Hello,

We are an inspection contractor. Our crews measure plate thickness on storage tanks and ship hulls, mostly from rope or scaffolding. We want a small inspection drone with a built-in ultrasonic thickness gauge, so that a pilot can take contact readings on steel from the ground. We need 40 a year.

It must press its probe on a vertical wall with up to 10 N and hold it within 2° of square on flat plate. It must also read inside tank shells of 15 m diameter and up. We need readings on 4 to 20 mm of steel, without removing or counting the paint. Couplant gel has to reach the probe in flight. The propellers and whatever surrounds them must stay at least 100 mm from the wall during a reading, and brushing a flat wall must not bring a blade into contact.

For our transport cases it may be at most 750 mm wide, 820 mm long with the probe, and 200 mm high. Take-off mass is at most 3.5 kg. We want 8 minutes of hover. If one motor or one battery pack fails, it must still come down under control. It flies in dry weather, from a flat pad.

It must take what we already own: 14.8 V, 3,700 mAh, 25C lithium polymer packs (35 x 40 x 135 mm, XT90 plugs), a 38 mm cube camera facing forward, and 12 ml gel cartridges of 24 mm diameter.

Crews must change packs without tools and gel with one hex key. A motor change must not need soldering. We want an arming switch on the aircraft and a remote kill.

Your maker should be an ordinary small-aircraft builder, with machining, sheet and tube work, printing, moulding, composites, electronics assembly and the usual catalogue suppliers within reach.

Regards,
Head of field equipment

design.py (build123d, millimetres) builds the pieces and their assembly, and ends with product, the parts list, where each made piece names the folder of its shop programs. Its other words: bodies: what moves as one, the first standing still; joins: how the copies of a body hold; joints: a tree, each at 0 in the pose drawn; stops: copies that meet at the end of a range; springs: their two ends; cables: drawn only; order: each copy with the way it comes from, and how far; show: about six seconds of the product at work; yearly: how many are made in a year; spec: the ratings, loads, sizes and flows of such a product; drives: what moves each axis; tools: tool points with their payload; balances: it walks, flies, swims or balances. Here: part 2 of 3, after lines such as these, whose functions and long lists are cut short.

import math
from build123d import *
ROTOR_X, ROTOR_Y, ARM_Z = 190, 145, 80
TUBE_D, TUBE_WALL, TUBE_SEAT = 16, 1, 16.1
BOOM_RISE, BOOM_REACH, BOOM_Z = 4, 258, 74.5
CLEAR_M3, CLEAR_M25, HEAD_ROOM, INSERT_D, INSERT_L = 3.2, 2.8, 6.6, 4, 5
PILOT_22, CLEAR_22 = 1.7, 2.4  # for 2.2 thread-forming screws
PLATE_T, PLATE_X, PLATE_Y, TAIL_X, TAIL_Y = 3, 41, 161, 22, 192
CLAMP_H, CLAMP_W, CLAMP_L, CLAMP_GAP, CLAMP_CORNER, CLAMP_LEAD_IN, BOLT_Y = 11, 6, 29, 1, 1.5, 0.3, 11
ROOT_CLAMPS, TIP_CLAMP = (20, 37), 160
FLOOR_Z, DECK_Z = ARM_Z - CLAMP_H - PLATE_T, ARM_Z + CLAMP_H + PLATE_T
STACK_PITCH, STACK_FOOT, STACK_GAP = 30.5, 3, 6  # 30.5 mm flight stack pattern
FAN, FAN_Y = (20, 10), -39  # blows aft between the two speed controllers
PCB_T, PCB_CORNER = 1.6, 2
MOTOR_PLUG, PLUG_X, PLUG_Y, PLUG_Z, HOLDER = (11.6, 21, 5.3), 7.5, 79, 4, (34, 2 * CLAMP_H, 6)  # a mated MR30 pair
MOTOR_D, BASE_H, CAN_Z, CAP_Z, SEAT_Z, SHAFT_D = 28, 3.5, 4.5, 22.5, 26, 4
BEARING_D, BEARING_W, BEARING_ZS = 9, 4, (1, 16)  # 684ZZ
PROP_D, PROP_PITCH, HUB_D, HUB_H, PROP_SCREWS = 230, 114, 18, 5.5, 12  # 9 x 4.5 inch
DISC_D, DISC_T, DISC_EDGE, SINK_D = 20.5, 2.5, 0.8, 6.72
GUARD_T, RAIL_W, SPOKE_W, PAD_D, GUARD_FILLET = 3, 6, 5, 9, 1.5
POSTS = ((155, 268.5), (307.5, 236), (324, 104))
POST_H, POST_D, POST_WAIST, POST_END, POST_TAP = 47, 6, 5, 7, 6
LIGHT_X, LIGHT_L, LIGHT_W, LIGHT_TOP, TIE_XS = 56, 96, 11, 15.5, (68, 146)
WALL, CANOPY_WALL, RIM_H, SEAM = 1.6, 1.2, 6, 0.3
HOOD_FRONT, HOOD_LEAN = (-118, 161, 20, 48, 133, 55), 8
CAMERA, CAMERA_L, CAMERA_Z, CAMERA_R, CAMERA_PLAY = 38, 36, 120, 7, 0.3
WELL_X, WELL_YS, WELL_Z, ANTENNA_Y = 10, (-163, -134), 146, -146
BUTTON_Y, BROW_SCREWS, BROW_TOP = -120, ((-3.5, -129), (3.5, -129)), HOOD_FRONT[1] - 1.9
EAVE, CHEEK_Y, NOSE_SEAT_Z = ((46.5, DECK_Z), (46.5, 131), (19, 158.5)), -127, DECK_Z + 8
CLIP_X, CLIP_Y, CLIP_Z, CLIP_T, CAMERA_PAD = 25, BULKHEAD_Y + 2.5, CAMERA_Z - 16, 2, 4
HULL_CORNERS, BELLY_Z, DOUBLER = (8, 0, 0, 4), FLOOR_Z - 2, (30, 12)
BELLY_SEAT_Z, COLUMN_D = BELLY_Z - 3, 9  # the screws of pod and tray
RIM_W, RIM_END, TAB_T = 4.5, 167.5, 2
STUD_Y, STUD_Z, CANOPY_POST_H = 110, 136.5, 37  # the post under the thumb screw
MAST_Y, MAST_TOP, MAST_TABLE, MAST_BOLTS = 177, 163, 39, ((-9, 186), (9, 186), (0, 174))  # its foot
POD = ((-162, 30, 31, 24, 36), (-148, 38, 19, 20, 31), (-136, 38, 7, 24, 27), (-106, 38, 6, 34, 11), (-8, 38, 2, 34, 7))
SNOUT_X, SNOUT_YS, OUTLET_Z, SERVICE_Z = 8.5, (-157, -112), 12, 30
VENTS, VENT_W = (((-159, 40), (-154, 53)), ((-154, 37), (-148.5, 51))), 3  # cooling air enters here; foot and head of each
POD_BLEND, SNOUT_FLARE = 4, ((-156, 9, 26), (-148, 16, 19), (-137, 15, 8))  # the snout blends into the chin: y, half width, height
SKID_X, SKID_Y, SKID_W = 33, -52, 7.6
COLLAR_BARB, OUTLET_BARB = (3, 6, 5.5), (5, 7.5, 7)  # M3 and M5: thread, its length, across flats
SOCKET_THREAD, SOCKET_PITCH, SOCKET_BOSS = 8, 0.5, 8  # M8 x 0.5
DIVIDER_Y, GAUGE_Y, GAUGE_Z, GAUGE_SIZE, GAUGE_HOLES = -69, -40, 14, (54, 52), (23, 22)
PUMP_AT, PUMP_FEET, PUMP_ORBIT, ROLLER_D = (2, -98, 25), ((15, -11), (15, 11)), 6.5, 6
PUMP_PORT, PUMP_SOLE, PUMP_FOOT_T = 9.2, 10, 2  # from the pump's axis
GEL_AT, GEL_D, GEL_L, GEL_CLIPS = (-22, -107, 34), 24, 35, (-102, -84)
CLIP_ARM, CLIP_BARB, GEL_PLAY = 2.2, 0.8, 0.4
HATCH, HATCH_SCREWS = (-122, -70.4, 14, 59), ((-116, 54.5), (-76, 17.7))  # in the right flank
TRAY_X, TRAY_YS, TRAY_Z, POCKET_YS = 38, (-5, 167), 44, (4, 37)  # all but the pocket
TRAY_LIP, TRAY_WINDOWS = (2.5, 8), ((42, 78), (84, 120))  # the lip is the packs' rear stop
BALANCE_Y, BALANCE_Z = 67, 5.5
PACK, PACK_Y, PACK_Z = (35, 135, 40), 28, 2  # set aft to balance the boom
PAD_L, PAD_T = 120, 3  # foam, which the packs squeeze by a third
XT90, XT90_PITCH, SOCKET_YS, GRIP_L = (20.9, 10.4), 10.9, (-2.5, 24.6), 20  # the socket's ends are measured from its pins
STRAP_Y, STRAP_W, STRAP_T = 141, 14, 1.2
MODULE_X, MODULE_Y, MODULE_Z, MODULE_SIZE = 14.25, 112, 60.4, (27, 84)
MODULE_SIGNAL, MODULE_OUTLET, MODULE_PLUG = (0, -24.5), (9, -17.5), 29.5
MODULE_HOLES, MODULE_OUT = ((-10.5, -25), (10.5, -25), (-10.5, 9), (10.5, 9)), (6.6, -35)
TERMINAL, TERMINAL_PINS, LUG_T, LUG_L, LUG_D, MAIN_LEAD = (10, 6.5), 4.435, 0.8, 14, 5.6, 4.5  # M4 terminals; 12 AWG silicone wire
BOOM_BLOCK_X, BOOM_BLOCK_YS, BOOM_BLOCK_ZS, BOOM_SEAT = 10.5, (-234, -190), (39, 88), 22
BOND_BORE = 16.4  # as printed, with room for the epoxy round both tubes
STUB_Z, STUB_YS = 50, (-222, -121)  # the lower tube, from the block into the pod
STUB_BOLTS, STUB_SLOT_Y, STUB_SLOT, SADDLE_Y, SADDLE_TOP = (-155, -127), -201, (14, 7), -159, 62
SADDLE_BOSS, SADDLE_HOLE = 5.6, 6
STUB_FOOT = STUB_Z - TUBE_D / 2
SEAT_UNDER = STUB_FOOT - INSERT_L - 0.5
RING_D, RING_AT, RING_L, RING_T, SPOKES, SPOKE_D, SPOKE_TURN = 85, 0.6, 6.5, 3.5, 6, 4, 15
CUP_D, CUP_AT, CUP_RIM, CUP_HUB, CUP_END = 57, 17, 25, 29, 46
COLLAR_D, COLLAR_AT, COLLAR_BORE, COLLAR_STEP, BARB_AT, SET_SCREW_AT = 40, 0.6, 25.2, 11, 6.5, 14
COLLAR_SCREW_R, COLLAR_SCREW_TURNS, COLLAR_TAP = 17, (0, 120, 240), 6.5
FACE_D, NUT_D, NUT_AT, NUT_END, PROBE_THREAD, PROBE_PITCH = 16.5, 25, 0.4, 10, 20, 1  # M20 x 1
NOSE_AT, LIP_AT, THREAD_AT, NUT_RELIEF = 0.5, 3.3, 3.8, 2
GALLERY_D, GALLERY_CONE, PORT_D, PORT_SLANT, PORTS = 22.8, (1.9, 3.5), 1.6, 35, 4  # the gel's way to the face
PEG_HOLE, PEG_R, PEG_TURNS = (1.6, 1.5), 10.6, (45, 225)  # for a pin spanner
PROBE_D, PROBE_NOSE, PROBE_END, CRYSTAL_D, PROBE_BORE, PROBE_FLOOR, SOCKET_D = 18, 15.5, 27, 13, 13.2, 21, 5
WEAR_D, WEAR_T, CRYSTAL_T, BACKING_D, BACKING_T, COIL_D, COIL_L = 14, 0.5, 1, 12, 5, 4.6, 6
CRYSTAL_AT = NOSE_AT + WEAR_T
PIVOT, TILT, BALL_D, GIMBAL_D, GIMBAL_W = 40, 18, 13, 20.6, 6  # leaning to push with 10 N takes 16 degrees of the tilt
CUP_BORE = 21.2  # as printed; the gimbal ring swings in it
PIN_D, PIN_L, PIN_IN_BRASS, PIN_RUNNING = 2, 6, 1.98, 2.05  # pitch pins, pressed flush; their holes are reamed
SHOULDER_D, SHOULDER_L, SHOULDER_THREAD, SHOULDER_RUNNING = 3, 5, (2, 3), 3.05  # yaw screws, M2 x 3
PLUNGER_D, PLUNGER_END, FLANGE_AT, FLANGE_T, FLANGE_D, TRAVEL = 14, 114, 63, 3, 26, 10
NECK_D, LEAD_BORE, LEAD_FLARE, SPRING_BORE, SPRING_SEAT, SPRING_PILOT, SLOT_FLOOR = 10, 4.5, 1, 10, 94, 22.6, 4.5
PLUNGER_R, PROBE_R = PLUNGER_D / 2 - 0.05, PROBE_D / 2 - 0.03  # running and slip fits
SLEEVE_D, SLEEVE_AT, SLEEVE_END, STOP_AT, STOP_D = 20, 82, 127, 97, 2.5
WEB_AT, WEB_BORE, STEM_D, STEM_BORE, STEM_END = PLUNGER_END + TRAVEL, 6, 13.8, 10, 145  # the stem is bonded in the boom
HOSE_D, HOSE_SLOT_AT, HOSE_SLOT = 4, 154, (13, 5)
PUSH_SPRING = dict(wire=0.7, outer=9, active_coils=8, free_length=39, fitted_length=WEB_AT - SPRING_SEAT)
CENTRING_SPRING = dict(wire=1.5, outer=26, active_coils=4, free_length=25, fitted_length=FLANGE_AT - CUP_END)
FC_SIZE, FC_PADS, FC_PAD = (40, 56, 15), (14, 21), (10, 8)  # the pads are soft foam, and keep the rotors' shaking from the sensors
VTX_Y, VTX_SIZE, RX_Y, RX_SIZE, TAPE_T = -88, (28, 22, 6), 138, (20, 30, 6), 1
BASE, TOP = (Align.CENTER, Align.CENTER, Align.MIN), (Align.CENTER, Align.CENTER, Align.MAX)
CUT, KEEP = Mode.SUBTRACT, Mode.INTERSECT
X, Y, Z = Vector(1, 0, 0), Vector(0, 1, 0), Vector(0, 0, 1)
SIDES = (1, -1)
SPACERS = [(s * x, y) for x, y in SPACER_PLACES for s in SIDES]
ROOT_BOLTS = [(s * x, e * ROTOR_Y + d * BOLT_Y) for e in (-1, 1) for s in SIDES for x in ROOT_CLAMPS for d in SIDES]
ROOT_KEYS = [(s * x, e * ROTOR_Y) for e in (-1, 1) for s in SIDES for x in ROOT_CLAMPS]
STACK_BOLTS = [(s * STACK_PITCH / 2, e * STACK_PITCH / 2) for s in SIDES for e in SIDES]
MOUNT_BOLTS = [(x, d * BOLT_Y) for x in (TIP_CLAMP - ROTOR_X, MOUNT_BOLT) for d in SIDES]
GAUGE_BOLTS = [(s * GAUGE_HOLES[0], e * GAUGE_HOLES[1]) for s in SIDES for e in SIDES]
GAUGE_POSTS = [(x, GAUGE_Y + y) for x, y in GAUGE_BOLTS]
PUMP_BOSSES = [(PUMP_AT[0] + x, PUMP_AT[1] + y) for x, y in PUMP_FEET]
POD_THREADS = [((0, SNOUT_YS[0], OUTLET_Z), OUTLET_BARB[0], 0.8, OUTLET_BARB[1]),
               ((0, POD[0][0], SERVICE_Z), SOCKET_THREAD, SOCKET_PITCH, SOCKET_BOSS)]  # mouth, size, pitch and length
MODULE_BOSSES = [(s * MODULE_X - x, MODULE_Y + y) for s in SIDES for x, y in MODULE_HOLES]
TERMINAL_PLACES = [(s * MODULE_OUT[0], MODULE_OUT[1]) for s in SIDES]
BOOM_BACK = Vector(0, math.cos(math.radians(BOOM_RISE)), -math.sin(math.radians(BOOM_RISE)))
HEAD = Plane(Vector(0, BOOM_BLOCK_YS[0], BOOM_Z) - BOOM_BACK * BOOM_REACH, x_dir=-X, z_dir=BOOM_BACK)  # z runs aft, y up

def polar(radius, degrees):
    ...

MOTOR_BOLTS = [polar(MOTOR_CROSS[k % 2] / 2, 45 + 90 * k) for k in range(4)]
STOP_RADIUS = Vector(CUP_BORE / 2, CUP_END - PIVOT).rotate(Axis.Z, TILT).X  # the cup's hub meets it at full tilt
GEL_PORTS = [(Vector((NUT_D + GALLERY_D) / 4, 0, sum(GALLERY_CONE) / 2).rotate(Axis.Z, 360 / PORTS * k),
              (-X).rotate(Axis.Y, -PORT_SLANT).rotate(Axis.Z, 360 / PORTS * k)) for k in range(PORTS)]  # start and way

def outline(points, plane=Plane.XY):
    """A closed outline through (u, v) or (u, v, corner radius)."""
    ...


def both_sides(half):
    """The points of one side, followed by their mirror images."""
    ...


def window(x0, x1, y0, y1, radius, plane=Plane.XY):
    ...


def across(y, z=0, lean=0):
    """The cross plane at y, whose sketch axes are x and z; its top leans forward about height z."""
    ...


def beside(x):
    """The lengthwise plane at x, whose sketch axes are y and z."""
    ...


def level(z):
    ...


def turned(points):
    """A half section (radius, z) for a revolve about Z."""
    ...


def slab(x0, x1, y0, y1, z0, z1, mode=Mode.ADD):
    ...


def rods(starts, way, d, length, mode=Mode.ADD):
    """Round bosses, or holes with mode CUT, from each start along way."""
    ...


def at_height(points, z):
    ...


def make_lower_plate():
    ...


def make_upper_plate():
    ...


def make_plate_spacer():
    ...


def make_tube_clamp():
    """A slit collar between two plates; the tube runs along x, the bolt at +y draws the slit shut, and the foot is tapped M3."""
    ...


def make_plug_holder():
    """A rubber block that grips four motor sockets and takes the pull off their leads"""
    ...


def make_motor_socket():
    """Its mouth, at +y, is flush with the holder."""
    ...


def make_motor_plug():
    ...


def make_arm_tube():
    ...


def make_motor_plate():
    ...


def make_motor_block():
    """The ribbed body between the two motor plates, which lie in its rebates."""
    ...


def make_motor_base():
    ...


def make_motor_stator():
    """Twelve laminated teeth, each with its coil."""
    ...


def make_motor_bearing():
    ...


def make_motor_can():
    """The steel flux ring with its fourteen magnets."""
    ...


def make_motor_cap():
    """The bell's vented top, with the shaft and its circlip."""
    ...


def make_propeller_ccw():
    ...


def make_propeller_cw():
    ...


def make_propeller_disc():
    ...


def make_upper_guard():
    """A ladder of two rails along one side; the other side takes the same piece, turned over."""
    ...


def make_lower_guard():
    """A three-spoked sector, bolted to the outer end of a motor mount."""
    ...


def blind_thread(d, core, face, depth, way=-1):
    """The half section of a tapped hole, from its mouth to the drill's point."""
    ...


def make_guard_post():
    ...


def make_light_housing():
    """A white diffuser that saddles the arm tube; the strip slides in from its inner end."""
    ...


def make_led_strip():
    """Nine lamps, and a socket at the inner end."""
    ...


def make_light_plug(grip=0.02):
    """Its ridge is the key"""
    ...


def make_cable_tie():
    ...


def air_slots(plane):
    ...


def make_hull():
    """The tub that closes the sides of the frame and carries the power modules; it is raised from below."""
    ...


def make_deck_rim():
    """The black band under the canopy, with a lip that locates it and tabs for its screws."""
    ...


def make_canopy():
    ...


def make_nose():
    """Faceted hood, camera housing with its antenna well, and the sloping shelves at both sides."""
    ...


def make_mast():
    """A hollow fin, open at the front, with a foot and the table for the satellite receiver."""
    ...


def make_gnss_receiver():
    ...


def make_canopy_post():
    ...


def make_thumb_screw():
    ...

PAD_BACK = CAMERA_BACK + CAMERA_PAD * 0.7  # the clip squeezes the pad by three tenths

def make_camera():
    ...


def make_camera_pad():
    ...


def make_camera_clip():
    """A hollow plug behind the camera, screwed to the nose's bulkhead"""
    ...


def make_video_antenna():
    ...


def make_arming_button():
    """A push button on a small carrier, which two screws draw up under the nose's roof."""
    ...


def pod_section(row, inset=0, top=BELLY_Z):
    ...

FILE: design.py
def pod_skin():
    """The pod's outside: a body with a swept chin, the snout and two skids."""
    with BuildPart() as skin:
        loft([pod_section(row) for row in POD], ruled=True)
        fillet(skin.edges().group_by(Axis.Y)[0].filter_by(lambda edge: abs(edge.center().X) > 1), POD_BLEND)
        loft([outline(both_sides([(SNOUT_X - 0.5, 1), (SNOUT_X - 0.5, z / 3), (x, z), (x, z + 2)]), across(y)) for y, x, z in SNOUT_FLARE],
             ruled=True)
        extrude(outline([(SNOUT_YS[0], 0, 1.5), (SNOUT_YS[1], 0), (SNOUT_YS[1] + 10, 8), (SNOUT_YS[1], 34), (SNOUT_YS[0], 34)], beside(0)),
                SNOUT_X, both=True)
        rods([(0, POD[0][0], SERVICE_Z)], Y, 12, SOCKET_BOSS)
        for s in SIDES:
            extrude(outline([(SKID_Y, 7), (SKID_Y + 5, 0), (POD[-1][0], 0), (POD[-1][0], 7)], beside(s * SKID_X)), SKID_W / 2, both=True)
    return skin.part


def notch(grow, y):
    r = TUBE_D / 2 + grow
    return outline(both_sides([(r, BELLY_Z + 1), (r, STUB_FOOT - max(grow - 0.1, 0), r - 0.05)]), across(y))


def hatch_outline(inset, x):
    y0, y1, z0, z1 = (edge + inset * way for edge, way in zip(HATCH, (1, -1, 1, -1)))
    return outline([(y0, z0 + 8, 3), (y0 + 14, z0, 3), (y1, z0, 3), (y1, z1, 3), (y0, z1, 3)], beside(x))


def make_pod():
    """Holds the boom, the gel cartridge and its pump, and behind a wall the gauge board."""
    front, back, skin = POD[0][0], POD[-1][0], pod_skin()
    with BuildPart() as pod:
        add(skin)
        room = [(front + 2, *POD[0][1:]), *((y + 0.6, *rest) for y, *rest in POD[1:-1]), (back - WALL, *POD[-1][1:])]
        loft([pod_section(row, WALL, BELLY_Z + 1) for row in room], ruled=True, mode=CUT)
        slab(WALL - SNOUT_X, SNOUT_X - WALL, SNOUT_YS[0] + OUTLET_BARB[1], SNOUT_YS[1] - 2, WALL, 36, CUT)
        rods([(0, front, SERVICE_Z)], Y, 12, SOCKET_BOSS)
        # the U-shaped seat of the lower tube, tied to the front screw columns by a wall
        slab(-TUBE_D / 2 - 3, TUBE_D / 2 + 3, front + 1, STUB_YS[1] + 1, SEAT_UNDER, BELLY_Z)
        column_x, column_y = SPACERS[0]
        slab(-column_x, column_x, column_y - 1.5, column_y + 1.5, SEAT_UNDER + 3.5, BELLY_Z)
        extrude(notch(0.1, front), STUB_YS[1] + 2 - front, dir=Y, mode=CUT)
        loft([notch(1.6, front), notch(0.1, front + 1.5)], mode=CUT)
        rods([(0, y, STUB_FOOT + 1) for y in STUB_BOLTS], -Z, INSERT_D, INSERT_L + 2, CUT)
        # dividing wall, board posts, pump bosses and cartridge clips
        slab(-POD[1][1], POD[1][1], DIVIDER_Y - 0.6, DIVIDER_Y + 0.6, 0, 46)
        for places, top in ((GAUGE_POSTS, GAUGE_Z), (PUMP_BOSSES, PUMP_AT[2] - PUMP_SOLE)):
            rods(at_height(places, top), -Z, 5.4, top)
            rods(at_height(places, top), -Z, PILOT_22, 6, CUT)
        mouth = [(GEL_D / 2 - CLIP_BARB, 0), (GEL_D / 2 - CLIP_BARB, 5), (GEL_D / 2 + 3, 10), (GEL_D / 2 + 3, 20)]
        for y in GEL_CLIPS:
            with BuildSketch(across(y)), Locations((GEL_AT[0], GEL_AT[2])):
                Circle(GEL_D / 2 + CLIP_ARM)
                Circle(GEL_D / 2, mode=CUT)
                add(outline(both_sides(mouth)).rotate(Axis.Z, 90), mode=CUT)
                add(window(GEL_D / 2 + 0.2, GEL_D / 2 + 3.5, -GEL_AT[2], 2, 0))
            extrude(amount=2.5, both=True)
        # a spine behind the clips carries the cartridge's front and rear stops
        spine, ends = GEL_AT[0] + GEL_D / 2 + 0.2, (GEL_AT[1] - 1 - GEL_PLAY, GEL_AT[1] + GEL_L + GEL_PLAY)
        for x, y0, y1 in ((spine, ends[0], DIVIDER_Y), (spine - 4.5, ends[0] - 2, ends[0]), (spine - 4.5, ends[1], DIVIDER_Y)):
            slab(x, spine + 2, y0, y1, GEL_AT[2] - 4, GEL_AT[2] + 4)
        # the hatch's opening and its two bosses
        flank = -POD[1][1]
        extrude(hatch_outline(0, flank - 1), WALL + 2, dir=X, mode=CUT)
        for y, z in HATCH_SCREWS:
            edge = z + math.copysign(7, z - GEL_AT[2])
            slab(flank + WALL, flank + WALL + 7, y - 4, y + 4, z - math.copysign(3.8, z - GEL_AT[2]), edge)
            slab(flank + 0.5, flank + WALL, y - 4, y + 4, HATCH[2 + (z > GEL_AT[2])], edge)
            rods([(flank + WALL, y, z)], X, INSERT_D, 7, CUT)
        # screw columns
        rods(at_height(SPACERS[:4], BELLY_Z), -Z, COLUMN_D, BELLY_Z)
        add(skin, mode=KEEP)
        rods(at_height(SPACERS[:4], BELLY_Z), -Z, CLEAR_M3 + 0.2, 10, CUT)
        rods(at_height(SPACERS[:4], BELLY_SEAT_Z), -Z, 6.2, BELLY_Z, CUT)
        # core holes of the threads for gel outlet and service socket, vents, and the way to the battery tray
        for at, d, pitch, length in POD_THREADS:
            rods([at], Y, d - pitch, length, CUT)
        for s in SIDES:
            with BuildSketch(beside(s * 27)):
                for foot, head in VENTS:
                    SlotArc(Edge.make_line(foot, head), VENT_W)
            extrude(amount=12 * s, mode=CUT)
        slab(-8, 8, back - 3, back, BELLY_Z - 10, BELLY_Z, CUT)
    return pod.part


def make_hatch():
    """Lies flush in the pod's flank, and two ribs keep the gel cartridge in its clips"""
    flank, skin = -POD[1][1], pod_skin()
    with BuildPart() as hatch:
        extrude(hatch_outline(SEAM, flank), WALL, dir=X)
        for y in GEL_CLIPS:
            slab(flank + WALL, GEL_AT[0] - GEL_D / 2 - SEAM, y - 1, y + 1, GEL_AT[2] - 5, GEL_AT[2] + 5)
        rods([(flank, y, z) for y, z in HATCH_SCREWS], X, CLEAR_M3 + 0.2, WALL, CUT)
        add(skin, mode=KEEP)
    return hatch.part


def make_boom_block():
    """Steps the boom up from the lower tube; both are bonded in. Hose and probe lead turn down in its chamber."""
    (front, back), (under, top) = BOOM_BLOCK_YS, BOOM_BLOCK_ZS
    with BuildPart() as block:
        extrude(outline(both_sides([(BOOM_BLOCK_X, under, 1), (BOOM_BLOCK_X, top - 2), (BOOM_BLOCK_X - 2, top)]), across(front)),
                back - front, dir=Y)
        rods([HEAD.from_local_coords((0, 0, BOOM_REACH - 1))], BOOM_BACK, BOND_BORE, BOOM_SEAT + 1, CUT)
        rods([(0, STUB_YS[0], STUB_Z)], Y, BOND_BORE, back - STUB_YS[0], CUT)
        with Locations(HEAD * Pos(0, 0, BOOM_REACH - 1), Plane((0, back + 1, STUB_Z), z_dir=-Y)):
            Cone(TUBE_D / 2 + 1.4, TUBE_D / 2, 2, align=BASE, mode=CUT)
        slab(-6, 6, front + BOOM_SEAT - 1.5, back - 4, STUB_Z + TUBE_D / 2 + 2, top - 8, CUT)
        with BuildSketch(level(under)), Locations((0, STUB_SLOT_Y)):
            SlotOverall(*STUB_SLOT, rotation=90)
        extrude(amount=BOOM_Z - under, mode=CUT)
    return block.part


def make_stub_tube():
    with BuildPart() as stub:
        with BuildSketch(across(STUB_YS[1], STUB_Z)):
            Circle(TUBE_D / 2)
            Circle(TUBE_D / 2 - TUBE_WALL, mode=CUT)
        extrude(amount=STUB_YS[1] - STUB_YS[0])
        with BuildSketch(level(STUB_Z)):
            with Locations((0, STUB_SLOT_Y)):
                SlotOverall(*STUB_SLOT, rotation=90)
            with Locations(*((0, y) for y in STUB_BOLTS)):
                Circle(CLEAR_M3 / 2)
        extrude(amount=TUBE_D, both=True, mode=CUT)
        rods([(0, y, STUB_Z) for y in STUB_BOLTS], Z, SADDLE_HOLE, TUBE_D, CUT)
    return stub.part


def make_saddle():
    """Holds the lower tube down; its bosses bear on the tube's floor, so that the screws can't crush it"""
    length = STUB_YS[1] - SADDLE_Y
    with BuildPart() as bosses:
        rods([(0, y, STUB_FOOT) for y in STUB_BOLTS], Z, SADDLE_BOSS, TUBE_D)
        rods([(0, SADDLE_Y, STUB_Z)], Y, TUBE_D - 2 * TUBE_WALL, length, KEEP)
    with BuildPart() as saddle:
        slab(-TUBE_D / 2 + SEAM, TUBE_D / 2 - SEAM, SADDLE_Y, STUB_YS[1] - 1, STUB_Z + 4, SADDLE_TOP)
        rods([(0, SADDLE_Y, STUB_Z)], Y, TUBE_D, length, CUT)
        rods([(0, y, STUB_Z) for y in STUB_BOLTS], Z, SADDLE_BOSS, SADDLE_TOP - STUB_Z)
        add(bosses.part)
        rods([(0, y, STUB_FOOT) for y in STUB_BOLTS], Z, CLEAR_M3, SADDLE_TOP - STUB_FOOT, CUT)
    return saddle.part


def make_boom_tube():
    with BuildPart() as boom:
        with BuildSketch(level(SLEEVE_END)):
            Circle(TUBE_D / 2)
            Circle(TUBE_D / 2 - TUBE_WALL, mode=CUT)
        extrude(amount=BOOM_REACH + BOOM_SEAT - SLEEVE_END)
        with BuildSketch(Plane.XZ), Locations((0, HOSE_SLOT_AT)):
            SlotOverall(*HOSE_SLOT, rotation=90)
        extrude(amount=-TUBE_D, mode=CUT)
    return boom.part


def make_pump_case():
    """A peristaltic head with its foot and a 12 mm gear motor; the axis is x."""
    with BuildPart() as case:
        extrude(window(-15, 15, -15, 15, 6, beside(-7)), 14, dir=X)
        rods([(-7, 0, 0)], X, 2 * PUMP_ORBIT + ROLLER_D + 3.4, 11.5, CUT)
        slab(7, 19, -15, 15, -PUMP_SOLE, PUMP_FOOT_T - PUMP_SOLE)
        extrude(window(-6, 6, -5, 5, 2.5, beside(7)), 25, dir=X)
        rods([(4, 0, 0)], X, 3.1, 8, CUT)
        rods([(0, -12, d * PUMP_PORT) for d in SIDES], -Y, 3, 9)
        rods([(0, 0, d * PUMP_PORT) for d in SIDES], -Y, 1.8, 21, CUT)
        rods(at_height(PUMP_FEET, -PUMP_SOLE), Z, CLEAR_22, PUMP_FOOT_T, CUT)
    return case.part


def make_pump_hose():
    """The silicone hose, as it lies flattened against the track."""
    with BuildPart() as hose:
        outer = PUMP_ORBIT + ROLLER_D / 2 + 1.7
        with BuildSketch(beside(-2.8)):
            Circle(outer)
            Circle(outer - 1.6, mode=CUT)
            add(window(-20, -6, -20, 20, 0), mode=CUT)
        extrude(amount=5.6)
    return hose.part


def make_pump_rotor():
    with BuildPart() as rotor:
        rods([(-6.5, 0, 0), (3, 0, 0)], X, 2 * PUMP_ORBIT + ROLLER_D, 1.2)
        rods([(-5.5, *polar(PUMP_ORBIT, 120 * k)) for k in range(3)], X, ROLLER_D - 0.1, 9)
        rods([(-6, 0, 0)], X, 3, 17.5)
    return rotor.part


def make_gel_cartridge():
    """A barrel whose free piston follows the gel; the nozzle points to -z."""
    with BuildPart() as cartridge:
        r = GEL_D / 2
        revolve(turned([(0.9, -10), (1.5, -10), (1.5, -4), (3.5, -4), (3.5, -2), (r, 0), (r, GEL_L), (r - 1, GEL_L), (r - 1, GEL_L - 2),
                        (0, GEL_L - 2), (0, GEL_L - 4), (r - 1, GEL_L - 4), (r - 1, 1), (0.9, -1)]), Axis.Z)
    return cartridge.part


def barb(d, length, flats, bulkhead=False):
    """A threaded barb for 4 x 2.5 hose; a bulkhead one has a second barb inside."""
    with BuildPart() as fitting:
        tail = [(0.8, -length - 6), (1.2, -length - 6), (1.5, -length - 4), (1.5, -length)] if bulkhead else [(0.8, -length)]
        revolve(turned([*tail, (d / 2, -length), (d / 2, 0), (1.5, 1), (1.5, 5), (1.2, 7), (0.8, 7)]), Axis.Z)
        with BuildSketch():
            RegularPolygon(flats / 2, 6, major_radius=False)
            Circle(0.8, mode=CUT)
        extrude(amount=2)
    return fitting.part


def make_collar_barb():
    return barb(*COLLAR_BARB)


def make_outlet_barb():
    """The pump's hose is fed out through the tapped hole and pushed on, before the barb is screwed in."""
    return barb(*OUTLET_BARB, bulkhead=True)


def make_service_socket():
    with BuildPart() as socket:
        revolve(turned([(0, -SOCKET_BOSS), (SOCKET_THREAD / 2, -SOCKET_BOSS), (SOCKET_THREAD / 2, 0), (4.8, 0), (4.8, 1.5),
                        (4.2, 2.2), (2.8, 2.2), (2.8, -5), (0, -5)]), Axis.Z)
    return socket.part


# ---------------------------------------------------------------- batteries and electronics

def make_battery_tray():
    """A pocket takes the packs' front ends; a strap lifts their rear ends in behind a lip."""
    front, back = TRAY_YS
    outlet = air_slots(Plane((0, (POCKET_YS[0] + PACK_Y) / 2, 0)))
    with BuildPart() as tray:
        slab(-TRAY_X, TRAY_X, front, back, TRAY_Z, BELLY_Z)
        extrude(outline(both_sides([(TRAY_X, 0, 3), (TRAY_X, TRAY_Z)]), across(POCKET_YS[0])), POCKET_YS[1] - POCKET_YS[0], dir=Y)
        slab(WALL - TRAY_X, TRAY_X - WALL, front + WALL, back, TRAY_Z + 2, BELLY_Z, CUT)
        slab(WALL - TRAY_X, TRAY_X - WALL, PACK_Y, POCKET_YS[1], PACK_Z, TRAY_Z, CUT)
        slab(WALL - TRAY_X, TRAY_X - WALL, POCKET_YS[0] + WALL, PACK_Y - WALL, PACK_Z, TRAY_Z + 2, CUT)
        slab(-TRAY_X, TRAY_X, back - TRAY_LIP[0], back, TRAY_Z - TRAY_LIP[1], TRAY_Z)
        for s in SIDES:
            for ys in TRAY_WINDOWS:
                extrude(window(*sorted((s * 4, s * (TRAY_X - 11))), *ys, 4, level(TRAY_Z)), 2, dir=Z, mode=CUT)
        rods(at_height(SPACERS[4:], BELLY_Z), -Z, COLUMN_D, BELLY_Z - TRAY_Z)
        rods(at_height(SPACERS[4:], BELLY_Z), -Z, CLEAR_M3 + 0.2, 10, CUT)
        rods(at_height(SPACERS[4:], BELLY_SEAT_Z), -Z, 6.4, BELLY_SEAT_Z, CUT)
        slab(-TRAY_X, TRAY_X, STRAP_Y - STRAP_W / 2 - 0.5, STRAP_Y + STRAP_W / 2 + 0.5, TRAY_Z + 2, TRAY_Z + 4, CUT)
        slab(-8, 8, front, front + WALL, BELLY_Z - 10, BELLY_Z, CUT)
        extrude(outlet, PACK_Z, dir=Z, mode=CUT)
    return tray.part


def make_battery_pad():
    with BuildPart() as pad:
        extrude(window(-PACK[0] + 6, PACK[0] - 6, -PAD_L / 2, PAD_L / 2, 4), PAD_T, dir=Z)  # clear of the tray's screw holes
    return pad.part


def make_battery():
    with BuildPart() as pack:
        Box(*PACK, align=(Align.CENTER, Align.MIN, Align.MIN))
        fillet(pack.edges(), 2.5)
    return pack.part


def make_balance_plug():
    with BuildPart() as plug:
        Box(4, 15, 7.5)
        with Locations((2, 0, 0)), GridLocations(0, 2.5, 1, 5):
            Box(1, 1.2, 4, mode=CUT)
    return plug.part


def make_battery_strap():
    with BuildPart() as strap:
        for grow, mode in ((STRAP_T, Mode.ADD), (0, CUT)):
            half = [(PACK[0] + grow, PACK_Z - grow, 2.5 + grow), (PACK[0] + grow, TRAY_Z - 5), (TRAY_X + grow, TRAY_Z - 0.2 - grow * 0.6),
                    (TRAY_X + grow, TRAY_Z + 2 + grow)]
            extrude(outline(both_sides(half), across(STRAP_Y)), STRAP_W / 2, both=True, mode=mode)
    return strap.part


def xt90(inset, y):
    """The keyed section of an XT90 connector, which lies on its board."""
    x, low, high = XT90[0] / 2 - inset, inset, XT90[1] - inset
    return outline([(-x, low), (x - 3, low), (x, low + 3), (x, high - 3), (x - 3, high), (-x, high)], across(y))


def make_battery_socket():
    with BuildPart() as socket:
        extrude(xt90(0, SOCKET_YS[0]), SOCKET_YS[1] - SOCKET_YS[0], dir=Y)
        extrude(xt90(1, SOCKET_YS[1]), 10.5, dir=-Y, mode=CUT)
    return socket.part


def make_battery_plug():
    with BuildPart() as plug:
        extrude(xt90(0.98, SOCKET_YS[1]), 10, dir=-Y)
        extrude(xt90(0, SOCKET_YS[1]), GRIP_L, dir=Y)
    return plug.part


def make_terminal():
    with BuildPart() as terminal:
        Box(TERMINAL[0], TERMINAL[0], TERMINAL[1], align=BASE)
        Hole(2)
    return terminal.part


def make_ring_lug():
    """Its tongue lies on the terminal, its barrel beside it at -y."""
    with BuildPart() as lug:
        Cylinder(4, LUG_T, align=BASE)
        slab(-LUG_D / 2, LUG_D / 2, -8, 0, 0, LUG_T)
        rods([(0, -6, LUG_T - LUG_D / 2)], -Y, LUG_D, LUG_L - 6)
        Hole(2.15)
    return lug.part


def bare_board(size, holes, pins=()):
    """pins: (x, y, diameter) of the holes for heavy parts."""
    with BuildPart() as board:
        with BuildSketch():
            RectangleRounded(*size, PCB_CORNER)
            with Locations(*holes):
                Circle(CLEAR_22 / 2, mode=CUT)
            for x, y, d in pins:
                with Locations((x, y)):
                    Circle(d / 2, mode=CUT)
        extrude(amount=PCB_T)
    return board.part


def make_power_module():
    terminals = [(x + i * TERMINAL_PINS, y + j * TERMINAL_PINS, 1.85) for x, y in TERMINAL_PLACES for i in (-1, 0, 1) for j in (-1, 0, 1)]
    return bare_board(MODULE_SIZE, MODULE_HOLES, [*terminals, *((s * XT90_PITCH / 2, MODULE_PLUG, 3.8) for s in SIDES)])


def make_gauge_board():
    return bare_board(GAUGE_SIZE, GAUGE_BOLTS)


def make_speed_controller():
    """Four channels on one board; the supply tab and its capacitor are at +x."""
    with BuildPart() as esc:
        extrude(outline([(-21, -22, 2), (21, -22, 2), (21, -12), (29, -12, 2), (29, 14, 2), (21, 14), (21, 22, 2), (-21, 22, 2)]),
                PCB_T, dir=Z)
        with Locations((0, 0, PCB_T)), GridLocations(6.5, 7, 4, 4):
            Box(5, 6, 1.1, align=BASE)
        with GridLocations(6.5, 14, 4, 2):
            Box(5, 6, 1.1, align=TOP)
        with Locations((0, 0, PCB_T)), GridLocations(14, 39, 2, 2):
            Box(9, 4, 0.3, align=BASE)
        rods([(25, -11, PCB_T + 3)], Y, 6.3, 15)
        rods(at_height(STACK_BOLTS, -2), Z, CLEAR_M3, 6, CUT)
    return esc.part


def make_fan():
    """Its axis is z"""
    side, deep = FAN
    with BuildPart() as fan:
        with BuildSketch():
            RectangleRounded(side, side, 2)
            Circle(side / 2 - 0.7, mode=CUT)
            Circle(side / 4)
        extrude(amount=deep / 2, both=True)
        with Locations((0, 0, deep / 2)), PolarLocations(0, 2, 45, 180):
            Box(side, 1, 1, align=TOP)
        with PolarLocations(side / 3, 5):
            Box(side / 5, 7, 0.5, rotation=(40, 0, 0))
    return fan.part


def stack_spacer(length):
    with BuildPart() as spacer:
        Cylinder(2.5, length, align=BASE)
        Hole(CLEAR_M3 / 2)
    return spacer.part


def make_flight_controller():
    with BuildPart() as controller:
        extrude(window(-FC_SIZE[0] / 2, FC_SIZE[0] / 2, -FC_SIZE[1] / 2, FC_SIZE[1] / 2, 3), FC_SIZE[2], dir=Z)
        chamfer(controller.edges().group_by(Axis.Z)[-1], 1.5)
        with Locations((0, 0, 5)), GridLocations(11, FC_SIZE[1], 3, 2):
            Box(9, 2, 4, mode=CUT)
    return controller.part


def make_damping_pad():
    with BuildPart() as pad:
        Cylinder(FC_PAD[0] / 2, FC_PAD[1], align=BASE)
    return pad.part


def make_radio_tape():
    with BuildPart() as tape:
        extrude(window(-9, 9, -9, 9, 2), TAPE_T, dir=Z)
    return tape.part


def radio(size):
    with BuildPart() as unit:
        extrude(window(-size[0] / 2, size[0] / 2, -size[1] / 2, size[1] / 2, 1.5), PCB_T, dir=Z)
        Box(size[0] - 3, size[1] - 3, size[2], align=BASE)
    return unit.part


def make_video_transmitter():
    return radio(VTX_SIZE)


def make_control_receiver():
    return radio(RX_SIZE)


# ---------------------------------------------------------------- probe head; z runs aft from the probe face

def make_sleeve():
    """Its stem is bonded in the boom's end; it guides the plunger and seats its spring."""
    r, bore, stem = SLEEVE_D / 2, PLUNGER_D / 2, STEM_D / 2
    with BuildPart() as sleeve:
        revolve(turned([(bore + 0.4, SLEEVE_AT), (r - 0.5, SLEEVE_AT), (r, SLEEVE_AT + 0.5), (r, SLEEVE_END - 0.5), (r - 0.5, SLEEVE_END),
                        (stem, SLEEVE_END), (stem, STEM_END - 0.5), (stem - 0.5, STEM_END), (STEM_BORE / 2, STEM_END),
                        (STEM_BORE / 2, SLEEVE_END + 3), (WEB_BORE / 2, SLEEVE_END + 3), (WEB_BORE / 2, WEB_AT), (bore, WEB_AT),
                        (bore, SLEEVE_AT + 0.4)]), Axis.Z)
        rods([(0, 0, STOP_AT)], -X, STOP_D, r, CUT)
    return sleeve.part


def ball_edge(d, along):
    """The radius of a ball of diameter d at this distance from its centre."""
    return math.sqrt(d * d / 4 - along * along)


BALL_NOSE, BALL_NECK = 3.5, ball_edge(BALL_D, NECK_D / 2)


def make_plunger():
    r = PLUNGER_R
    with BuildPart() as plunger:
        with BuildSketch(Plane.XZ):
            with BuildLine():
                nose, neck = (ball_edge(BALL_D, BALL_NOSE), PIVOT - BALL_NOSE), (NECK_D / 2, PIVOT + BALL_NECK)
                ThreePointArc(nose, (BALL_D / 2, PIVOT), neck)
                Polyline(neck, (NECK_D / 2, CUP_END + 0.5), (STOP_RADIUS, CUP_END + 0.5), (STOP_RADIUS, FLANGE_AT - 3),
                         (SPRING_PILOT / 2, FLANGE_AT - 1.5), (SPRING_PILOT / 2, FLANGE_AT), (FLANGE_D / 2, FLANGE_AT),
                         (FLANGE_D / 2, FLANGE_AT + FLANGE_T), (r, FLANGE_AT + FLANGE_T), (r, PLUNGER_END - 0.5), (r - 0.5, PLUNGER_END),
                         (SPRING_BORE / 2, PLUNGER_END),
                         (SPRING_BORE / 2, SPRING_SEAT), (LEAD_BORE / 2, SPRING_SEAT),
                         (LEAD_BORE / 2, nose[1] + LEAD_FLARE), (LEAD_BORE / 2 + LEAD_FLARE, nose[1]), nose)
            make_face()
        revolve(axis=Axis.Z)
        rods([(-BALL_D, 0, PIVOT)], X, PIN_RUNNING, 2 * BALL_D, CUT)
        with BuildSketch(beside(-SLOT_FLOOR)), Locations((0, STOP_AT - TRAVEL / 2)):
            SlotCenterToCenter(TRAVEL - 0.1, STOP_D + 0.1, rotation=90)
        extrude(amount=-4, mode=CUT)
    return plunger.part


def make_gimbal_ring():
    """Crowned outside, so that it swings in the cup's bore; the plunger's ball swings in its own."""
    with BuildPart() as ring:
        with BuildSketch(Plane.XZ):
            with BuildLine():
                edge, bore, half = ball_edge(GIMBAL_D, GIMBAL_W / 2), BALL_D / 2 + 0.05, GIMBAL_W / 2
                ThreePointArc((edge, -half), (GIMBAL_D / 2, 0), (edge, half))
                Polyline((edge, half), (bore, half), (bore, -half), (edge, -half))
            make_face()
        revolve(axis=Axis.Z)
        rods([(-GIMBAL_D, 0, 0)], X, PIN_IN_BRASS, 2 * GIMBAL_D, CUT)
        rods([(0, -GIMBAL_D, 0)], Y, SHOULDER_THREAD[0], 2 * GIMBAL_D, CUT)
    return ring.part

def make_guide_cup():
    """The flared guide ring on six spokes, the dished cup and the hub that holds the gimbal."""
    r, rim, hub, bore = RING_D / 2, CUP_D / 2, CUP_HUB / 2, CUP_BORE / 2
    with BuildPart() as cup:
        revolve(turned([(r - RING_T, RING_AT, 1.2), (r + 0.3, RING_AT, 1.2), (r - 2, RING_AT + RING_L, 1.2),
                        (r - 2 - RING_T, RING_AT + RING_L, 1.2)]), Axis.Z)
        revolve(turned([(PROBE_D / 2 + 0.2, CUP_AT), (COLLAR_D / 2 + 0.5, CUP_AT), (rim - 2.5, CUP_RIM - 2), (rim - 2, CUP_RIM - 3.5, 0.6),
                        (rim, CUP_RIM - 3.5, 0.6), (rim, CUP_RIM + 1, 1), (rim - 3, CUP_RIM + 1),
                        (COLLAR_D / 2, CUP_AT + 3), (hub, CUP_AT + 3), (hub, CUP_END + 2),
                        (CENTRING_SPRING["outer"] / 2 + 0.3, CUP_END + 2), (CENTRING_SPRING["outer"] / 2 + 0.3, CUP_END),
                        (bore, CUP_END), (bore, CUP_AT + 6), (PROBE_D / 2 + 0.2, CUP_AT + 5)]), Axis.Z)
        for k in range(SPOKES):
            turn = 180 - SPOKE_TURN - 360 / SPOKES * k
            start, end = Vector(*polar(r - 3.4, turn), RING_AT + RING_L - 2.2), Vector(*polar(rim - 1.6, turn), CUP_RIM - 1.5)
            loft([Plane(p, z_dir=end - start) * Face(Wire.make_circle(d / 2)) for p, d in ((start, SPOKE_D - 0.8), (end, SPOKE_D))])
        rods([(0, -CUP_HUB, PIVOT)], Y, SHOULDER_RUNNING, 2 * CUP_HUB, CUT)
        rods([(*polar(COLLAR_SCREW_R, turn), CUP_AT) for turn in COLLAR_SCREW_TURNS], Z, CLEAR_M25, 3, CUT)
    return cup.part


def make_gel_collar():
    """Clamps the probe; gel enters at its top and fills the gallery round the membrane ring."""
    r = COLLAR_D / 2
    with BuildPart() as collar:
        revolve(turned([(COLLAR_BORE / 2, COLLAR_AT), (r - 1.5, COLLAR_AT), (r, COLLAR_AT + 1.5), (r, CUP_AT), (PROBE_D / 2 + 0.4, CUP_AT),
                        (PROBE_D / 2, CUP_AT - 0.4), (PROBE_D / 2, COLLAR_STEP), (COLLAR_BORE / 2, COLLAR_STEP)]), Axis.Z)
        rods([(0, 0, BARB_AT)], Y, COLLAR_BARB[0], r, CUT)
        rods([(0, 0, SET_SCREW_AT)], -X, 3, r, CUT)
        for turn in COLLAR_SCREW_TURNS:
            revolve(Pos(*polar(COLLAR_SCREW_R, turn)) * turned([(0, CUP_AT), *blind_thread(2.5, 2.05, CUP_AT, COLLAR_TAP)]),
                    Axis((*polar(COLLAR_SCREW_R, turn), 0), Z), mode=CUT)
    return collar.part


def make_probe_case():
    """The wear plate lies in a rebate in its nose."""
    crest = PROBE_THREAD / 2
    with BuildPart() as case:
        rebate = [(PROBE_BORE / 2, CRYSTAL_AT), (WEAR_D / 2 + 0.05, CRYSTAL_AT), (WEAR_D / 2 + 0.05, NOSE_AT)]
        revolve(turned([*rebate, (PROBE_NOSE / 2, NOSE_AT), (PROBE_NOSE / 2, THREAD_AT), (crest - 0.7, THREAD_AT),
                        (crest, THREAD_AT + 0.7), (crest, COLLAR_STEP),
                        (PROBE_R, COLLAR_STEP), (PROBE_R, PROBE_END - 0.5), (PROBE_R - 0.5, PROBE_END), (SOCKET_D / 2, PROBE_END),
                        (SOCKET_D / 2, PROBE_FLOOR), (PROBE_BORE / 2, PROBE_FLOOR)]), Axis.Z)
    return case.part


def make_membrane_ring():
    """Draws the membrane over the probe's nose; its rim closes the gallery, and four slanted ports lead the gel onto the face."""
    r, root, lip = NUT_D / 2, PROBE_THREAD / 2, FACE_D / 2 + 0.1
    with BuildPart() as ring:
        revolve(turned([(lip, NUT_AT), (r - 0.3, NUT_AT), (r, NUT_AT + 0.3), (r, GALLERY_CONE[0]), (GALLERY_D / 2, GALLERY_CONE[1]),
                        (GALLERY_D / 2, NUT_END), (root, NUT_END), (root, LIP_AT + NUT_RELIEF), (root + 0.2, LIP_AT + NUT_RELIEF),
                        (root + 0.2, LIP_AT), (lip, LIP_AT)]), Axis.Z)
        for start, way in GEL_PORTS:
            rods([start - way * 0.3], way, PORT_D, 6, CUT)
        rods([(*polar(PEG_R, turn), NUT_AT) for turn in PEG_TURNS], Z, *PEG_HOLE, CUT)
    return ring.part


def make_membrane():
    """Drawn free: the probe's nose stretches its skirt by a fiftieth, and the ring squeezes its flange by a sixth."""
    skirt = PROBE_NOSE / 2 - 0.17
    with BuildPart() as membrane:
        revolve(turned([(0, 0), (FACE_D / 2, 0, 0.4), (FACE_D / 2, LIP_AT), (9.3, LIP_AT), (9.3, THREAD_AT + 0.1), (skirt, THREAD_AT + 0.1),
                        (skirt, NOSE_AT), (0, NOSE_AT)]), Axis.Z)
    return membrane.part


def disc(d, thickness):
    with BuildPart() as blank:
        Cylinder(d / 2, thickness, align=BASE)
    return blank.part


def make_potting():
    """Fills the case behind the crystal, so that the floor of the case bears the knocks on the face"""
    back = CRYSTAL_AT + CRYSTAL_T
    with BuildPart() as potting:
        revolve(turned([(0, back + BACKING_T), (BACKING_D / 2, back + BACKING_T), (BACKING_D / 2, back), (PROBE_BORE / 2, back),
                        (PROBE_BORE / 2, PROBE_FLOOR), (COIL_D / 2, PROBE_FLOOR), (COIL_D / 2, PROBE_FLOOR - COIL_L),
                        (0, PROBE_FLOOR - COIL_L)]), Axis.Z)
    return potting.part


def make_tuning_coil():
    """It stands on the socket's pins, and goes in with it."""
    r = COIL_D / 2
    with BuildPart() as coil:
        revolve(turned([(0, 0), (r, 0), (r, 1), (r - 0.4, 1), (r - 0.4, COIL_L - 1), (r, COIL_L - 1), (r, COIL_L), (0, COIL_L)]), Axis.Z)
    return coil.part


def make_probe_socket():
    with BuildPart() as socket:
        revolve(turned([(0, -6), (SOCKET_D / 2 - 0.04, -6), (SOCKET_D / 2 - 0.04, 0), (3.5, 0), (3.5, 1.5), (2, 1.5), (2, 3), (0, 3)]),
                Axis.Z)
    return socket.part


def coil_spring(sizes):
    with BuildPart() as spring:
        Cylinder(sizes["outer"] / 2, sizes["fitted_length"], align=BASE)
        Hole(sizes["outer"] / 2 - sizes["wire"])
    return spring.part


def make_push_spring():
    return coil_spring(PUSH_SPRING)


def make_centring_spring():
    return coil_spring(CENTRING_SPRING)


# ---------------------------------------------------------------- standard parts

def screw(d, length, head, key):
    """head: its half section above the bearing face; key: across the flats of its socket."""
    top = head[-1][1]
    with BuildPart() as part:
        revolve(turned([(0, -length), (d * 0.38, -length), (d / 2, d * 0.12 - length), *head, (0, top)]), Axis.Z)
        with BuildSketch(level(top)):
            RegularPolygon(key / 2, 6, major_radius=False)
        extrude(amount=-d * 0.35, mode=CUT)
    return part.part


def button_screw(d, length):
    return screw(d, length, [(d / 2, 0), (d * 0.95, 0), (d * 0.95, d * 0.1), (d * 0.75, d * 0.38), (d * 0.45, d * 0.55)], d * 2 / 3)


def cap_screw(d, length):
    r = {2.5: 2.25, 3: 2.75}[d]
    return screw(d, length, [(d / 2, 0), (r, 0), (r, d * 0.9), (r - d * 0.1, d)], d - 0.5)


def sunk_screw(length):
    return screw(3, length, [(1.5, 1.5 - SINK_D / 2), (SINK_D / 2, 0)], 2)


def tapping_screw(d, length):
    r, high = 2.1, 1.8
    with BuildPart() as part:
        revolve(turned([(0, -length), (d * 0.1, -length), (d / 2, d * 0.8 - length), (d / 2, 0), (r, 0), (r, high * 0.6), (r * 0.66, high),
                        (0, high)]), Axis.Z)
        with Locations((0, 0, high)):
            Box(d, d / 4, high, mode=CUT)
            Box(d / 4, d, high, mode=CUT)
    return part.part


def set_screw(length):
    return screw(3, length, [(1.5, 0)], 1.5)


def shoulder_screw():
    """Its origin is the shoulder's face, which seats on the work."""
    (d, length), r = SHOULDER_THREAD, SHOULDER_D / 2
    return screw(d, length, [(d / 2, 0), (r, 0), (r, SHOULDER_L), (r + 1, SHOULDER_L), (r + 1, SHOULDER_L + 2)], 2)


def lock_nut():
    with BuildPart() as nut:
        with BuildSketch():
            RegularPolygon(2.75, 6, major_radius=False)
        extrude(amount=2.4)
        Cylinder(2.6, 4, align=BASE)
        Hole(1.5)
    return nut.part


def insert():
    with BuildPart() as bush:
        Cylinder(INSERT_D / 2, INSERT_L, align=TOP)
        Hole(1.5)
    return bush.part


def dowel(length):
    with BuildPart() as pin:
        Cylinder(PIN_D / 2, length, align=BASE)
        chamfer(pin.edges().filter_by(GeomType.CIRCLE), 0.2)
    return pin.part


# ---------------------------------------------------------------- places

FLIP = Rot(180, 0, 0)
CORNERS = [(s, e) for e in (-1, 1) for s in SIDES]  # front left, front right, rear left, rear right
ROTORS = [(s, e, up) for s, e in CORNERS for up in SIDES]
ROTOR_NAMES = [f"{'front' if e < 0 else 'rear'} {'left' if s > 0 else 'right'} {'upper' if up > 0 else 'lower'} rotor"
               for s, e, up in ROTORS]
ROTOR_ANGLES = (30, 10, 0, 35, 30, 10, 10, 30)
SPINS = [s * e * up for s, e, up in ROTORS]  # +1 is anticlockwise from above
LIGHTS = [(s, up) for s in SIDES for up in SIDES]
GUARD_POSTS = [(s * x, e * y) for s, e in CORNERS for x, y in POSTS]
POST_Z = DECK_Z + GUARD_T
ESC_ZS = (FLOOR_Z + PLATE_T + STACK_FOOT, FLOOR_Z + PLATE_T + STACK_FOOT + PCB_T + STACK_GAP)
ON_HEAD = HEAD.location


def flipped(way):
    return Location() if way > 0 else FLIP


def mount(s, e):
    return Pos(s * ROTOR_X, e * ROTOR_Y, ARM_Z) * Rot(0, 0, 0 if s > 0 else 180)


def motor_face(s, e, up, turn=None):
    turn = (0 if s > 0 else 180) if turn is None else turn
    return Pos(s * ROTOR_X, e * ROTOR_Y, ARM_Z) * Rot(0, 0, turn) * flipped(up) * Pos(0, 0, CLAMP_H + PLATE_T)


def pointing(at, way):
    """Places a part's +z along way."""
    return Plane(Vector(*at), z_dir=way).location


def propeller_places(spin):
    reach = CLAMP_H + PLATE_T + SEAT_Z + HUB_H / 2
    return [Pos(s * ROTOR_X, e * ROTOR_Y, ARM_Z + up * reach) * Rot(0, 0, turn)
            for (s, e, up), turn, own in zip(ROTORS, ROTOR_ANGLES, SPINS) if own == spin]


STATORS = [motor_face(*rotor) for rotor in ROTORS]
BELLS = [motor_face(*rotor, turn) for rotor, turn in zip(ROTORS, ROTOR_ANGLES)]
TIP_BOLTS = [(s * (ROTOR_X + x), e * ROTOR_Y + y, x > 0) for s, e in CORNERS for x, y in MOUNT_BOLTS]
SECTORS = [Pos(0, 0, DECK_Z + GUARD_T * (s != e)) * Rot(0, 0, 0 if s > 0 else 180) * flipped(s * e) for s, e in CORNERS]
LIGHT_BARS = [Pos(s * LIGHT_X, -ROTOR_Y, ARM_Z) * Rot(0, 0, 0 if s > 0 else 180) * flipped(up) for s, up in LIGHTS]
PLUGS = [Pos(s * PLUG_X, e * PLUG_Y, ARM_Z + up * PLUG_Z) * Rot(0, 0, 0 if e > 0 else 180) for s, e, up in ROTORS]
MODULES = [Pos(s * MODULE_X, MODULE_Y, MODULE_Z) * Rot(0, 180, 0) for s in SIDES]
XT90S = [place * Pos(0, MODULE_PLUG, PCB_T) for place in MODULES]
TERMINALS = [place * Pos(x, y, PCB_T) for place in MODULES for x, y in TERMINAL_PLACES]
CROWN = ball_edge(GIMBAL_D, PIN_D / 2)  # the gimbal ring's radius at the edge of a pivot hole

if __name__ == "__main__":
    spacer, clamp, tube, plate, block = make_plate_spacer(), make_tube_clamp(), make_arm_tube(), make_motor_plate(), make_motor_block()
    base, stator, bearing, can, cap = make_motor_base(), make_motor_stator(), make_motor_bearing(), make_motor_can(), make_motor_cap()
    ccw, cw, prop_disc = make_propeller_ccw(), make_propeller_cw(), make_propeller_disc()
    lower_guard, upper_guard, post = make_lower_guard(), make_upper_guard(), make_guard_post()
    housing, leds, tie = make_light_housing(), make_led_strip(), make_cable_tie()
    module, socket, plug = make_power_module(), make_battery_socket(), make_battery_plug()
    pack, balance, damper, tape = make_battery(), make_balance_plug(), make_damping_pad(), make_radio_tape()
    esc, foot, gap = make_speed_controller(), stack_spacer(STACK_FOOT), stack_spacer(STACK_GAP)
    m3x6, m3x8, m3x16, m3x20, m3x25, m3x35 = (button_screw(3, length) for length in (6, 8, 16, 20, 25, 35))
    belly_screw, sunk, nut, bush, pin, pivot = cap_screw(3, 12), sunk_screw(12), lock_nut(), insert(), dowel(PIN_L), shoulder_screw()
    holder, motor_socket, motor_plug, light_plug = make_plug_holder(), make_motor_socket(), make_motor_plug(), make_light_plug()
    terminal, lug, m4x6 = make_terminal(), make_ring_lug(), button_screw(4, 6)
    small, collar_screw, guard_bolt = tapping_screw(2.2, 6.5), cap_screw(2.5, 8), cap_screw(3, 40)
    assembly = Compound(children=[
        Pos(0, 0, FLOOR_Z) * make_lower_plate(),  # Lower plate-1
        Pos(0, 0, DECK_Z - PLATE_T) * make_upper_plate(),  # Upper plate-1
        *[Pos(x, y, ARM_Z) * spacer for x, y in SPACERS],  # Plate spacer
        *[Pos(s * x, e * ROTOR_Y, ARM_Z) * Rot(0, 0, 0 if e > 0 else 180) * clamp for s, e in CORNERS for x in ROOT_CLAMPS],  # Root clamp
        *[Pos(s * TIP_CLAMP, e * ROTOR_Y, ARM_Z) * clamp for s, e in CORNERS],  # Tip clamp
        *[mount(*corner) * tube for corner in CORNERS],  # Arm tube
        *[Pos(x, y, FLOOR_Z) * FLIP * m3x35 for x, y in ROOT_BOLTS],  # Clamp bolt
        *[Pos(x, y, FLOOR_Z) * FLIP * m3x35 for x, y, guard in TIP_BOLTS if not guard],  # Clamp bolt
        *[Pos(x, y, FLOOR_Z) * FLIP * guard_bolt for x, y, guard in TIP_BOLTS if guard],  # Guard bolt
        *[Pos(x, y, DECK_Z) * nut for x, y in ROOT_BOLTS],  # Lock nut
        *[Pos(x, y, DECK_Z + GUARD_T * guard) * nut for x, y, guard in TIP_BOLTS],  # Lock nut
        *[Pos(x, y, ESC_ZS[1] + PCB_T) * nut for x, y in STACK_BOLTS],  # Lock nut
        *[mount(*corner) * block for corner in CORNERS],  # Motor block
        *[Pos(x, y, FLOOR_Z) * FLIP * m3x8 for x, y in ROOT_KEYS],  # Key screw
        *[Pos(s * TIP_CLAMP, e * ROTOR_Y, FLOOR_Z) * FLIP * m3x8 for s, e in CORNERS],  # Key screw
        *[place * Pos(0, 0, -PLATE_T) * plate for place in STATORS],  # Motor plate
        *[place * Pos(x, y, -PLATE_T) * FLIP * m3x6 for place in STATORS for x, y in MOTOR_BOLTS],  # Motor screw
        *[place * base for place in STATORS],  # Motor base
        *[place * stator for place in STATORS],  # Motor stator
        *[place * Pos(0, 0, z) * bearing for place in STATORS for z in BEARING_ZS],  # Motor bearing
        *[place * can for place in BELLS],  # Motor can
        *[place * cap for place in BELLS],  # Motor cap
        *[place * ccw for place in propeller_places(1)],  # Propeller CCW
        *[place * cw for place in propeller_places(-1)],  # Propeller CW
        *[place * Pos(0, 0, SEAT_Z + HUB_H) * prop_disc for place in BELLS],  # Propeller disc
        *[place * Pos(d * PROP_SCREWS / 2, 0, SEAT_Z + HUB_H + DISC_T) * sunk for place in BELLS for d in SIDES],  # Propeller screw
        *[place * lower_guard for place in SECTORS],  # Lower guard
        *[Pos(0, 0, POST_Z + POST_H) * Rot(0, 0, turn) * upper_guard for turn in (0, 180)],  # Upper guard
        *[Pos(x, y, POST_Z + POST_H / 2) * post for x, y in GUARD_POSTS],  # Guard post
        *[Pos(x, y, DECK_Z) * FLIP * m3x8 for x, y in GUARD_POSTS],  # Guard screw
        *[Pos(x, y, POST_Z + POST_H + GUARD_T) * m3x8 for x, y in GUARD_POSTS],  # Guard screw
        *[place * housing for place in LIGHT_BARS],  # Light housing
        *[place * leds for place in LIGHT_BARS],  # LED strip
        *[place * light_plug for place in LIGHT_BARS],  # Light plug
        *[Pos(s * x, -ROTOR_Y, ARM_Z) * tie for s in SIDES for x in TIE_XS],  # Cable tie
        *[Pos(x, y, FLOOR_Z) * FLIP * m3x20 for x, y in STACK_BOLTS],  # Stack bolt
        *[Pos(x, y, FLOOR_Z + PLATE_T) * foot for x, y in STACK_BOLTS],  # Stack foot
        *[Pos(x, y, ESC_ZS[0] + PCB_T) * gap for x, y in STACK_BOLTS],  # Stack spacer
        *[across(e * PLUG_Y + HOLDER[2] / 2, ARM_Z).location * holder for e in (-1, 1)],  # Plug holder
        *[place * motor_socket for place in PLUGS],  # Motor socket
        *[place * motor_plug for place in PLUGS],  # Motor plug
        Pos(0, FAN_Y, FLOOR_Z + PLATE_T) * tape,  # Fan tape-1
        Pos(0, FAN_Y, FLOOR_Z + PLATE_T + TAPE_T + FAN[0] / 2) * Rot(-90, 0, 0) * make_fan(),  # Fan-1
        Pos(0, 0, ESC_ZS[0]) * esc,  # Speed controller-1
        Pos(0, 0, ESC_ZS[1] + PCB_T) * Rot(0, 180, 0) * esc,  # Speed controller-2
        *[Pos(s * FC_PADS[0], e * FC_PADS[1], DECK_Z) * damper for s, e in CORNERS],  # Damping pad
        Pos(0, 0, DECK_Z + FC_PAD[1]) * make_flight_controller(),  # Flight controller-1
        *[Pos(0, y, z) * tape for y, z in ((VTX_Y, DECK_Z), (RX_Y, DECK_Z), (MAST_Y, MAST_TOP))],  # Radio tape
        Pos(0, VTX_Y, DECK_Z + TAPE_T) * make_video_transmitter(),  # Video transmitter-1
        Pos(0, RX_Y, DECK_Z + TAPE_T) * make_control_receiver(),  # Control receiver-1
        make_mast(),  # Mast-1
        Pos(0, MAST_Y, MAST_TOP + TAPE_T) * make_gnss_receiver(),  # Satellite receiver-1
        *[Pos(x, y, DECK_Z) * FLIP * bush for x, y in MAST_BOLTS],  # Insert
        *[Pos(0, y, STUB_FOOT) * bush for y in STUB_BOLTS],  # Insert
        *[pointing((WALL - POD[1][1], y, z), -X) * bush for y, z in HATCH_SCREWS],  # Insert
        *[Pos(x, y, DECK_Z - PLATE_T) * FLIP * m3x8 for x, y in MAST_BOLTS],  # Mast screw
        Pos(0, STUD_Y, DECK_Z + CANOPY_POST_H / 2) * make_canopy_post(),  # Canopy post-1
        Pos(0, STUD_Y, DECK_Z - PLATE_T) * FLIP * m3x8,  # Deck screw-1
        *[Pos(x, y, DECK_Z + TAB_T) * m3x8 for x, y in SPACERS[2:]],  # Deck screw
        make_deck_rim(),  # Deck rim-1
        make_canopy(),  # Canopy-1
        Pos(0, STUD_Y, STUD_Z) * make_thumb_screw(),  # Thumb screw-1
        make_nose(),  # Nose-1
        *[Pos(x, y, NOSE_SEAT_Z) * m3x16 for x, y in SPACERS[:2]],  # Nose screw
        make_camera(),  # Camera-1
        pointing((0, PAD_BACK, CAMERA_Z), -Y) * make_camera_pad(),  # Camera pad-1
        make_camera_clip(),  # Camera clip-1
        *[pointing((s * CLIP_X, CLIP_Y + CLIP_T, CLIP_Z), Y) * small for s in SIDES],  # Small screw
        *[Pos(x, y, BROW_TOP) * small for x, y in BROW_SCREWS],  # Small screw
        *[Pos(x, y, GAUGE_Z + PCB_T) * small for x, y in GAUGE_POSTS],  # Small screw
        *[Pos(x, y, PUMP_AT[2] - PUMP_SOLE + PUMP_FOOT_T) * small for x, y in PUMP_BOSSES],  # Small screw
        *[Pos(x, y, MODULE_Z - PCB_T) * FLIP * small for x, y in MODULE_BOSSES],  # Small screw
        Pos(0, ANTENNA_Y, WELL_Z) * make_video_antenna(),  # Video antenna-1
        Pos(0, BUTTON_Y, HOOD_FRONT[1]) * make_arming_button(),  # Arming button-1
        make_hull(),  # Hull-1
        make_pod(),  # Pod-1
        make_hatch(),  # Hatch-1
        *[pointing((-POD[1][1], y, z), -X) * m3x6 for y, z in HATCH_SCREWS],  # Hatch screw
        make_battery_tray(),  # Battery tray-1
        *[Pos(x, y, BELLY_SEAT_Z) * FLIP * belly_screw for x, y in SPACERS],  # Belly screw
        Pos(0, GAUGE_Y, GAUGE_Z) * make_gauge_board(),  # Gauge board-1
        Pos(PUMP_AT) * make_pump_case(),  # Pump case-1
        Pos(PUMP_AT) * make_pump_hose(),  # Pump hose-1
        Pos(PUMP_AT) * make_pump_rotor(),  # Pump rotor-1
        pointing(GEL_AT, Y) * make_gel_cartridge(),  # Gel cartridge-1
        pointing((0, SNOUT_YS[0], OUTLET_Z), -Y) * make_outlet_barb(),  # Outlet barb-1
        pointing((0, POD[0][0], SERVICE_Z), -Y) * make_service_socket(),  # Service socket-1
        *[place * module for place in MODULES],  # Power module
        *[place * terminal for place in TERMINALS],  # Terminal
        *[place * Pos(0, 0, TERMINAL[1]) * lug for place in TERMINALS],  # Ring lug
        *[place * Pos(0, 0, TERMINAL[1] + LUG_T) * m4x6 for place in TERMINALS],  # Terminal screw
        *[place * socket for place in XT90S],  # Battery socket
        *[place * plug for place in XT90S],  # Battery plug
        Pos(0, PACK_Y + PACK[1] - PAD_L / 2 - 4, TRAY_Z - PAD_T) * make_battery_pad(),  # Battery pad-1
        *[Pos(s * PACK[0] / 2, PACK_Y, PACK_Z) * pack for s in SIDES],  # Battery
        *[Pos(s * (PACK[0] + 2), BALANCE_Y, BALANCE_Z) * Rot(0, 0, 0 if s > 0 else 180) * balance for s in SIDES],  # Balance plug
        make_battery_strap(),  # Battery strap-1
        make_boom_block(),  # Boom block-1
        make_stub_tube(),  # Stub tube-1
        make_saddle(),  # Saddle-1
        *[Pos(0, y, SADDLE_TOP) * m3x25 for y in STUB_BOLTS],  # Saddle screw
        ON_HEAD * make_boom_tube(),  # Boom tube-1
        ON_HEAD * make_sleeve(),  # Sleeve-1
        ON_HEAD * pointing((-SLEEVE_D / 2, 0, STOP_AT), -X) * button_screw(STOP_D, 5),  # Stop screw-1
        ON_HEAD * Pos(0, 0, SPRING_SEAT) * make_push_spring(),  # Push spring-1
        ON_HEAD * make_plunger(),  # Plunger-1
        ON_HEAD * Pos(0, 0, CUP_END) * make_centring_spring(),  # Centring spring-1
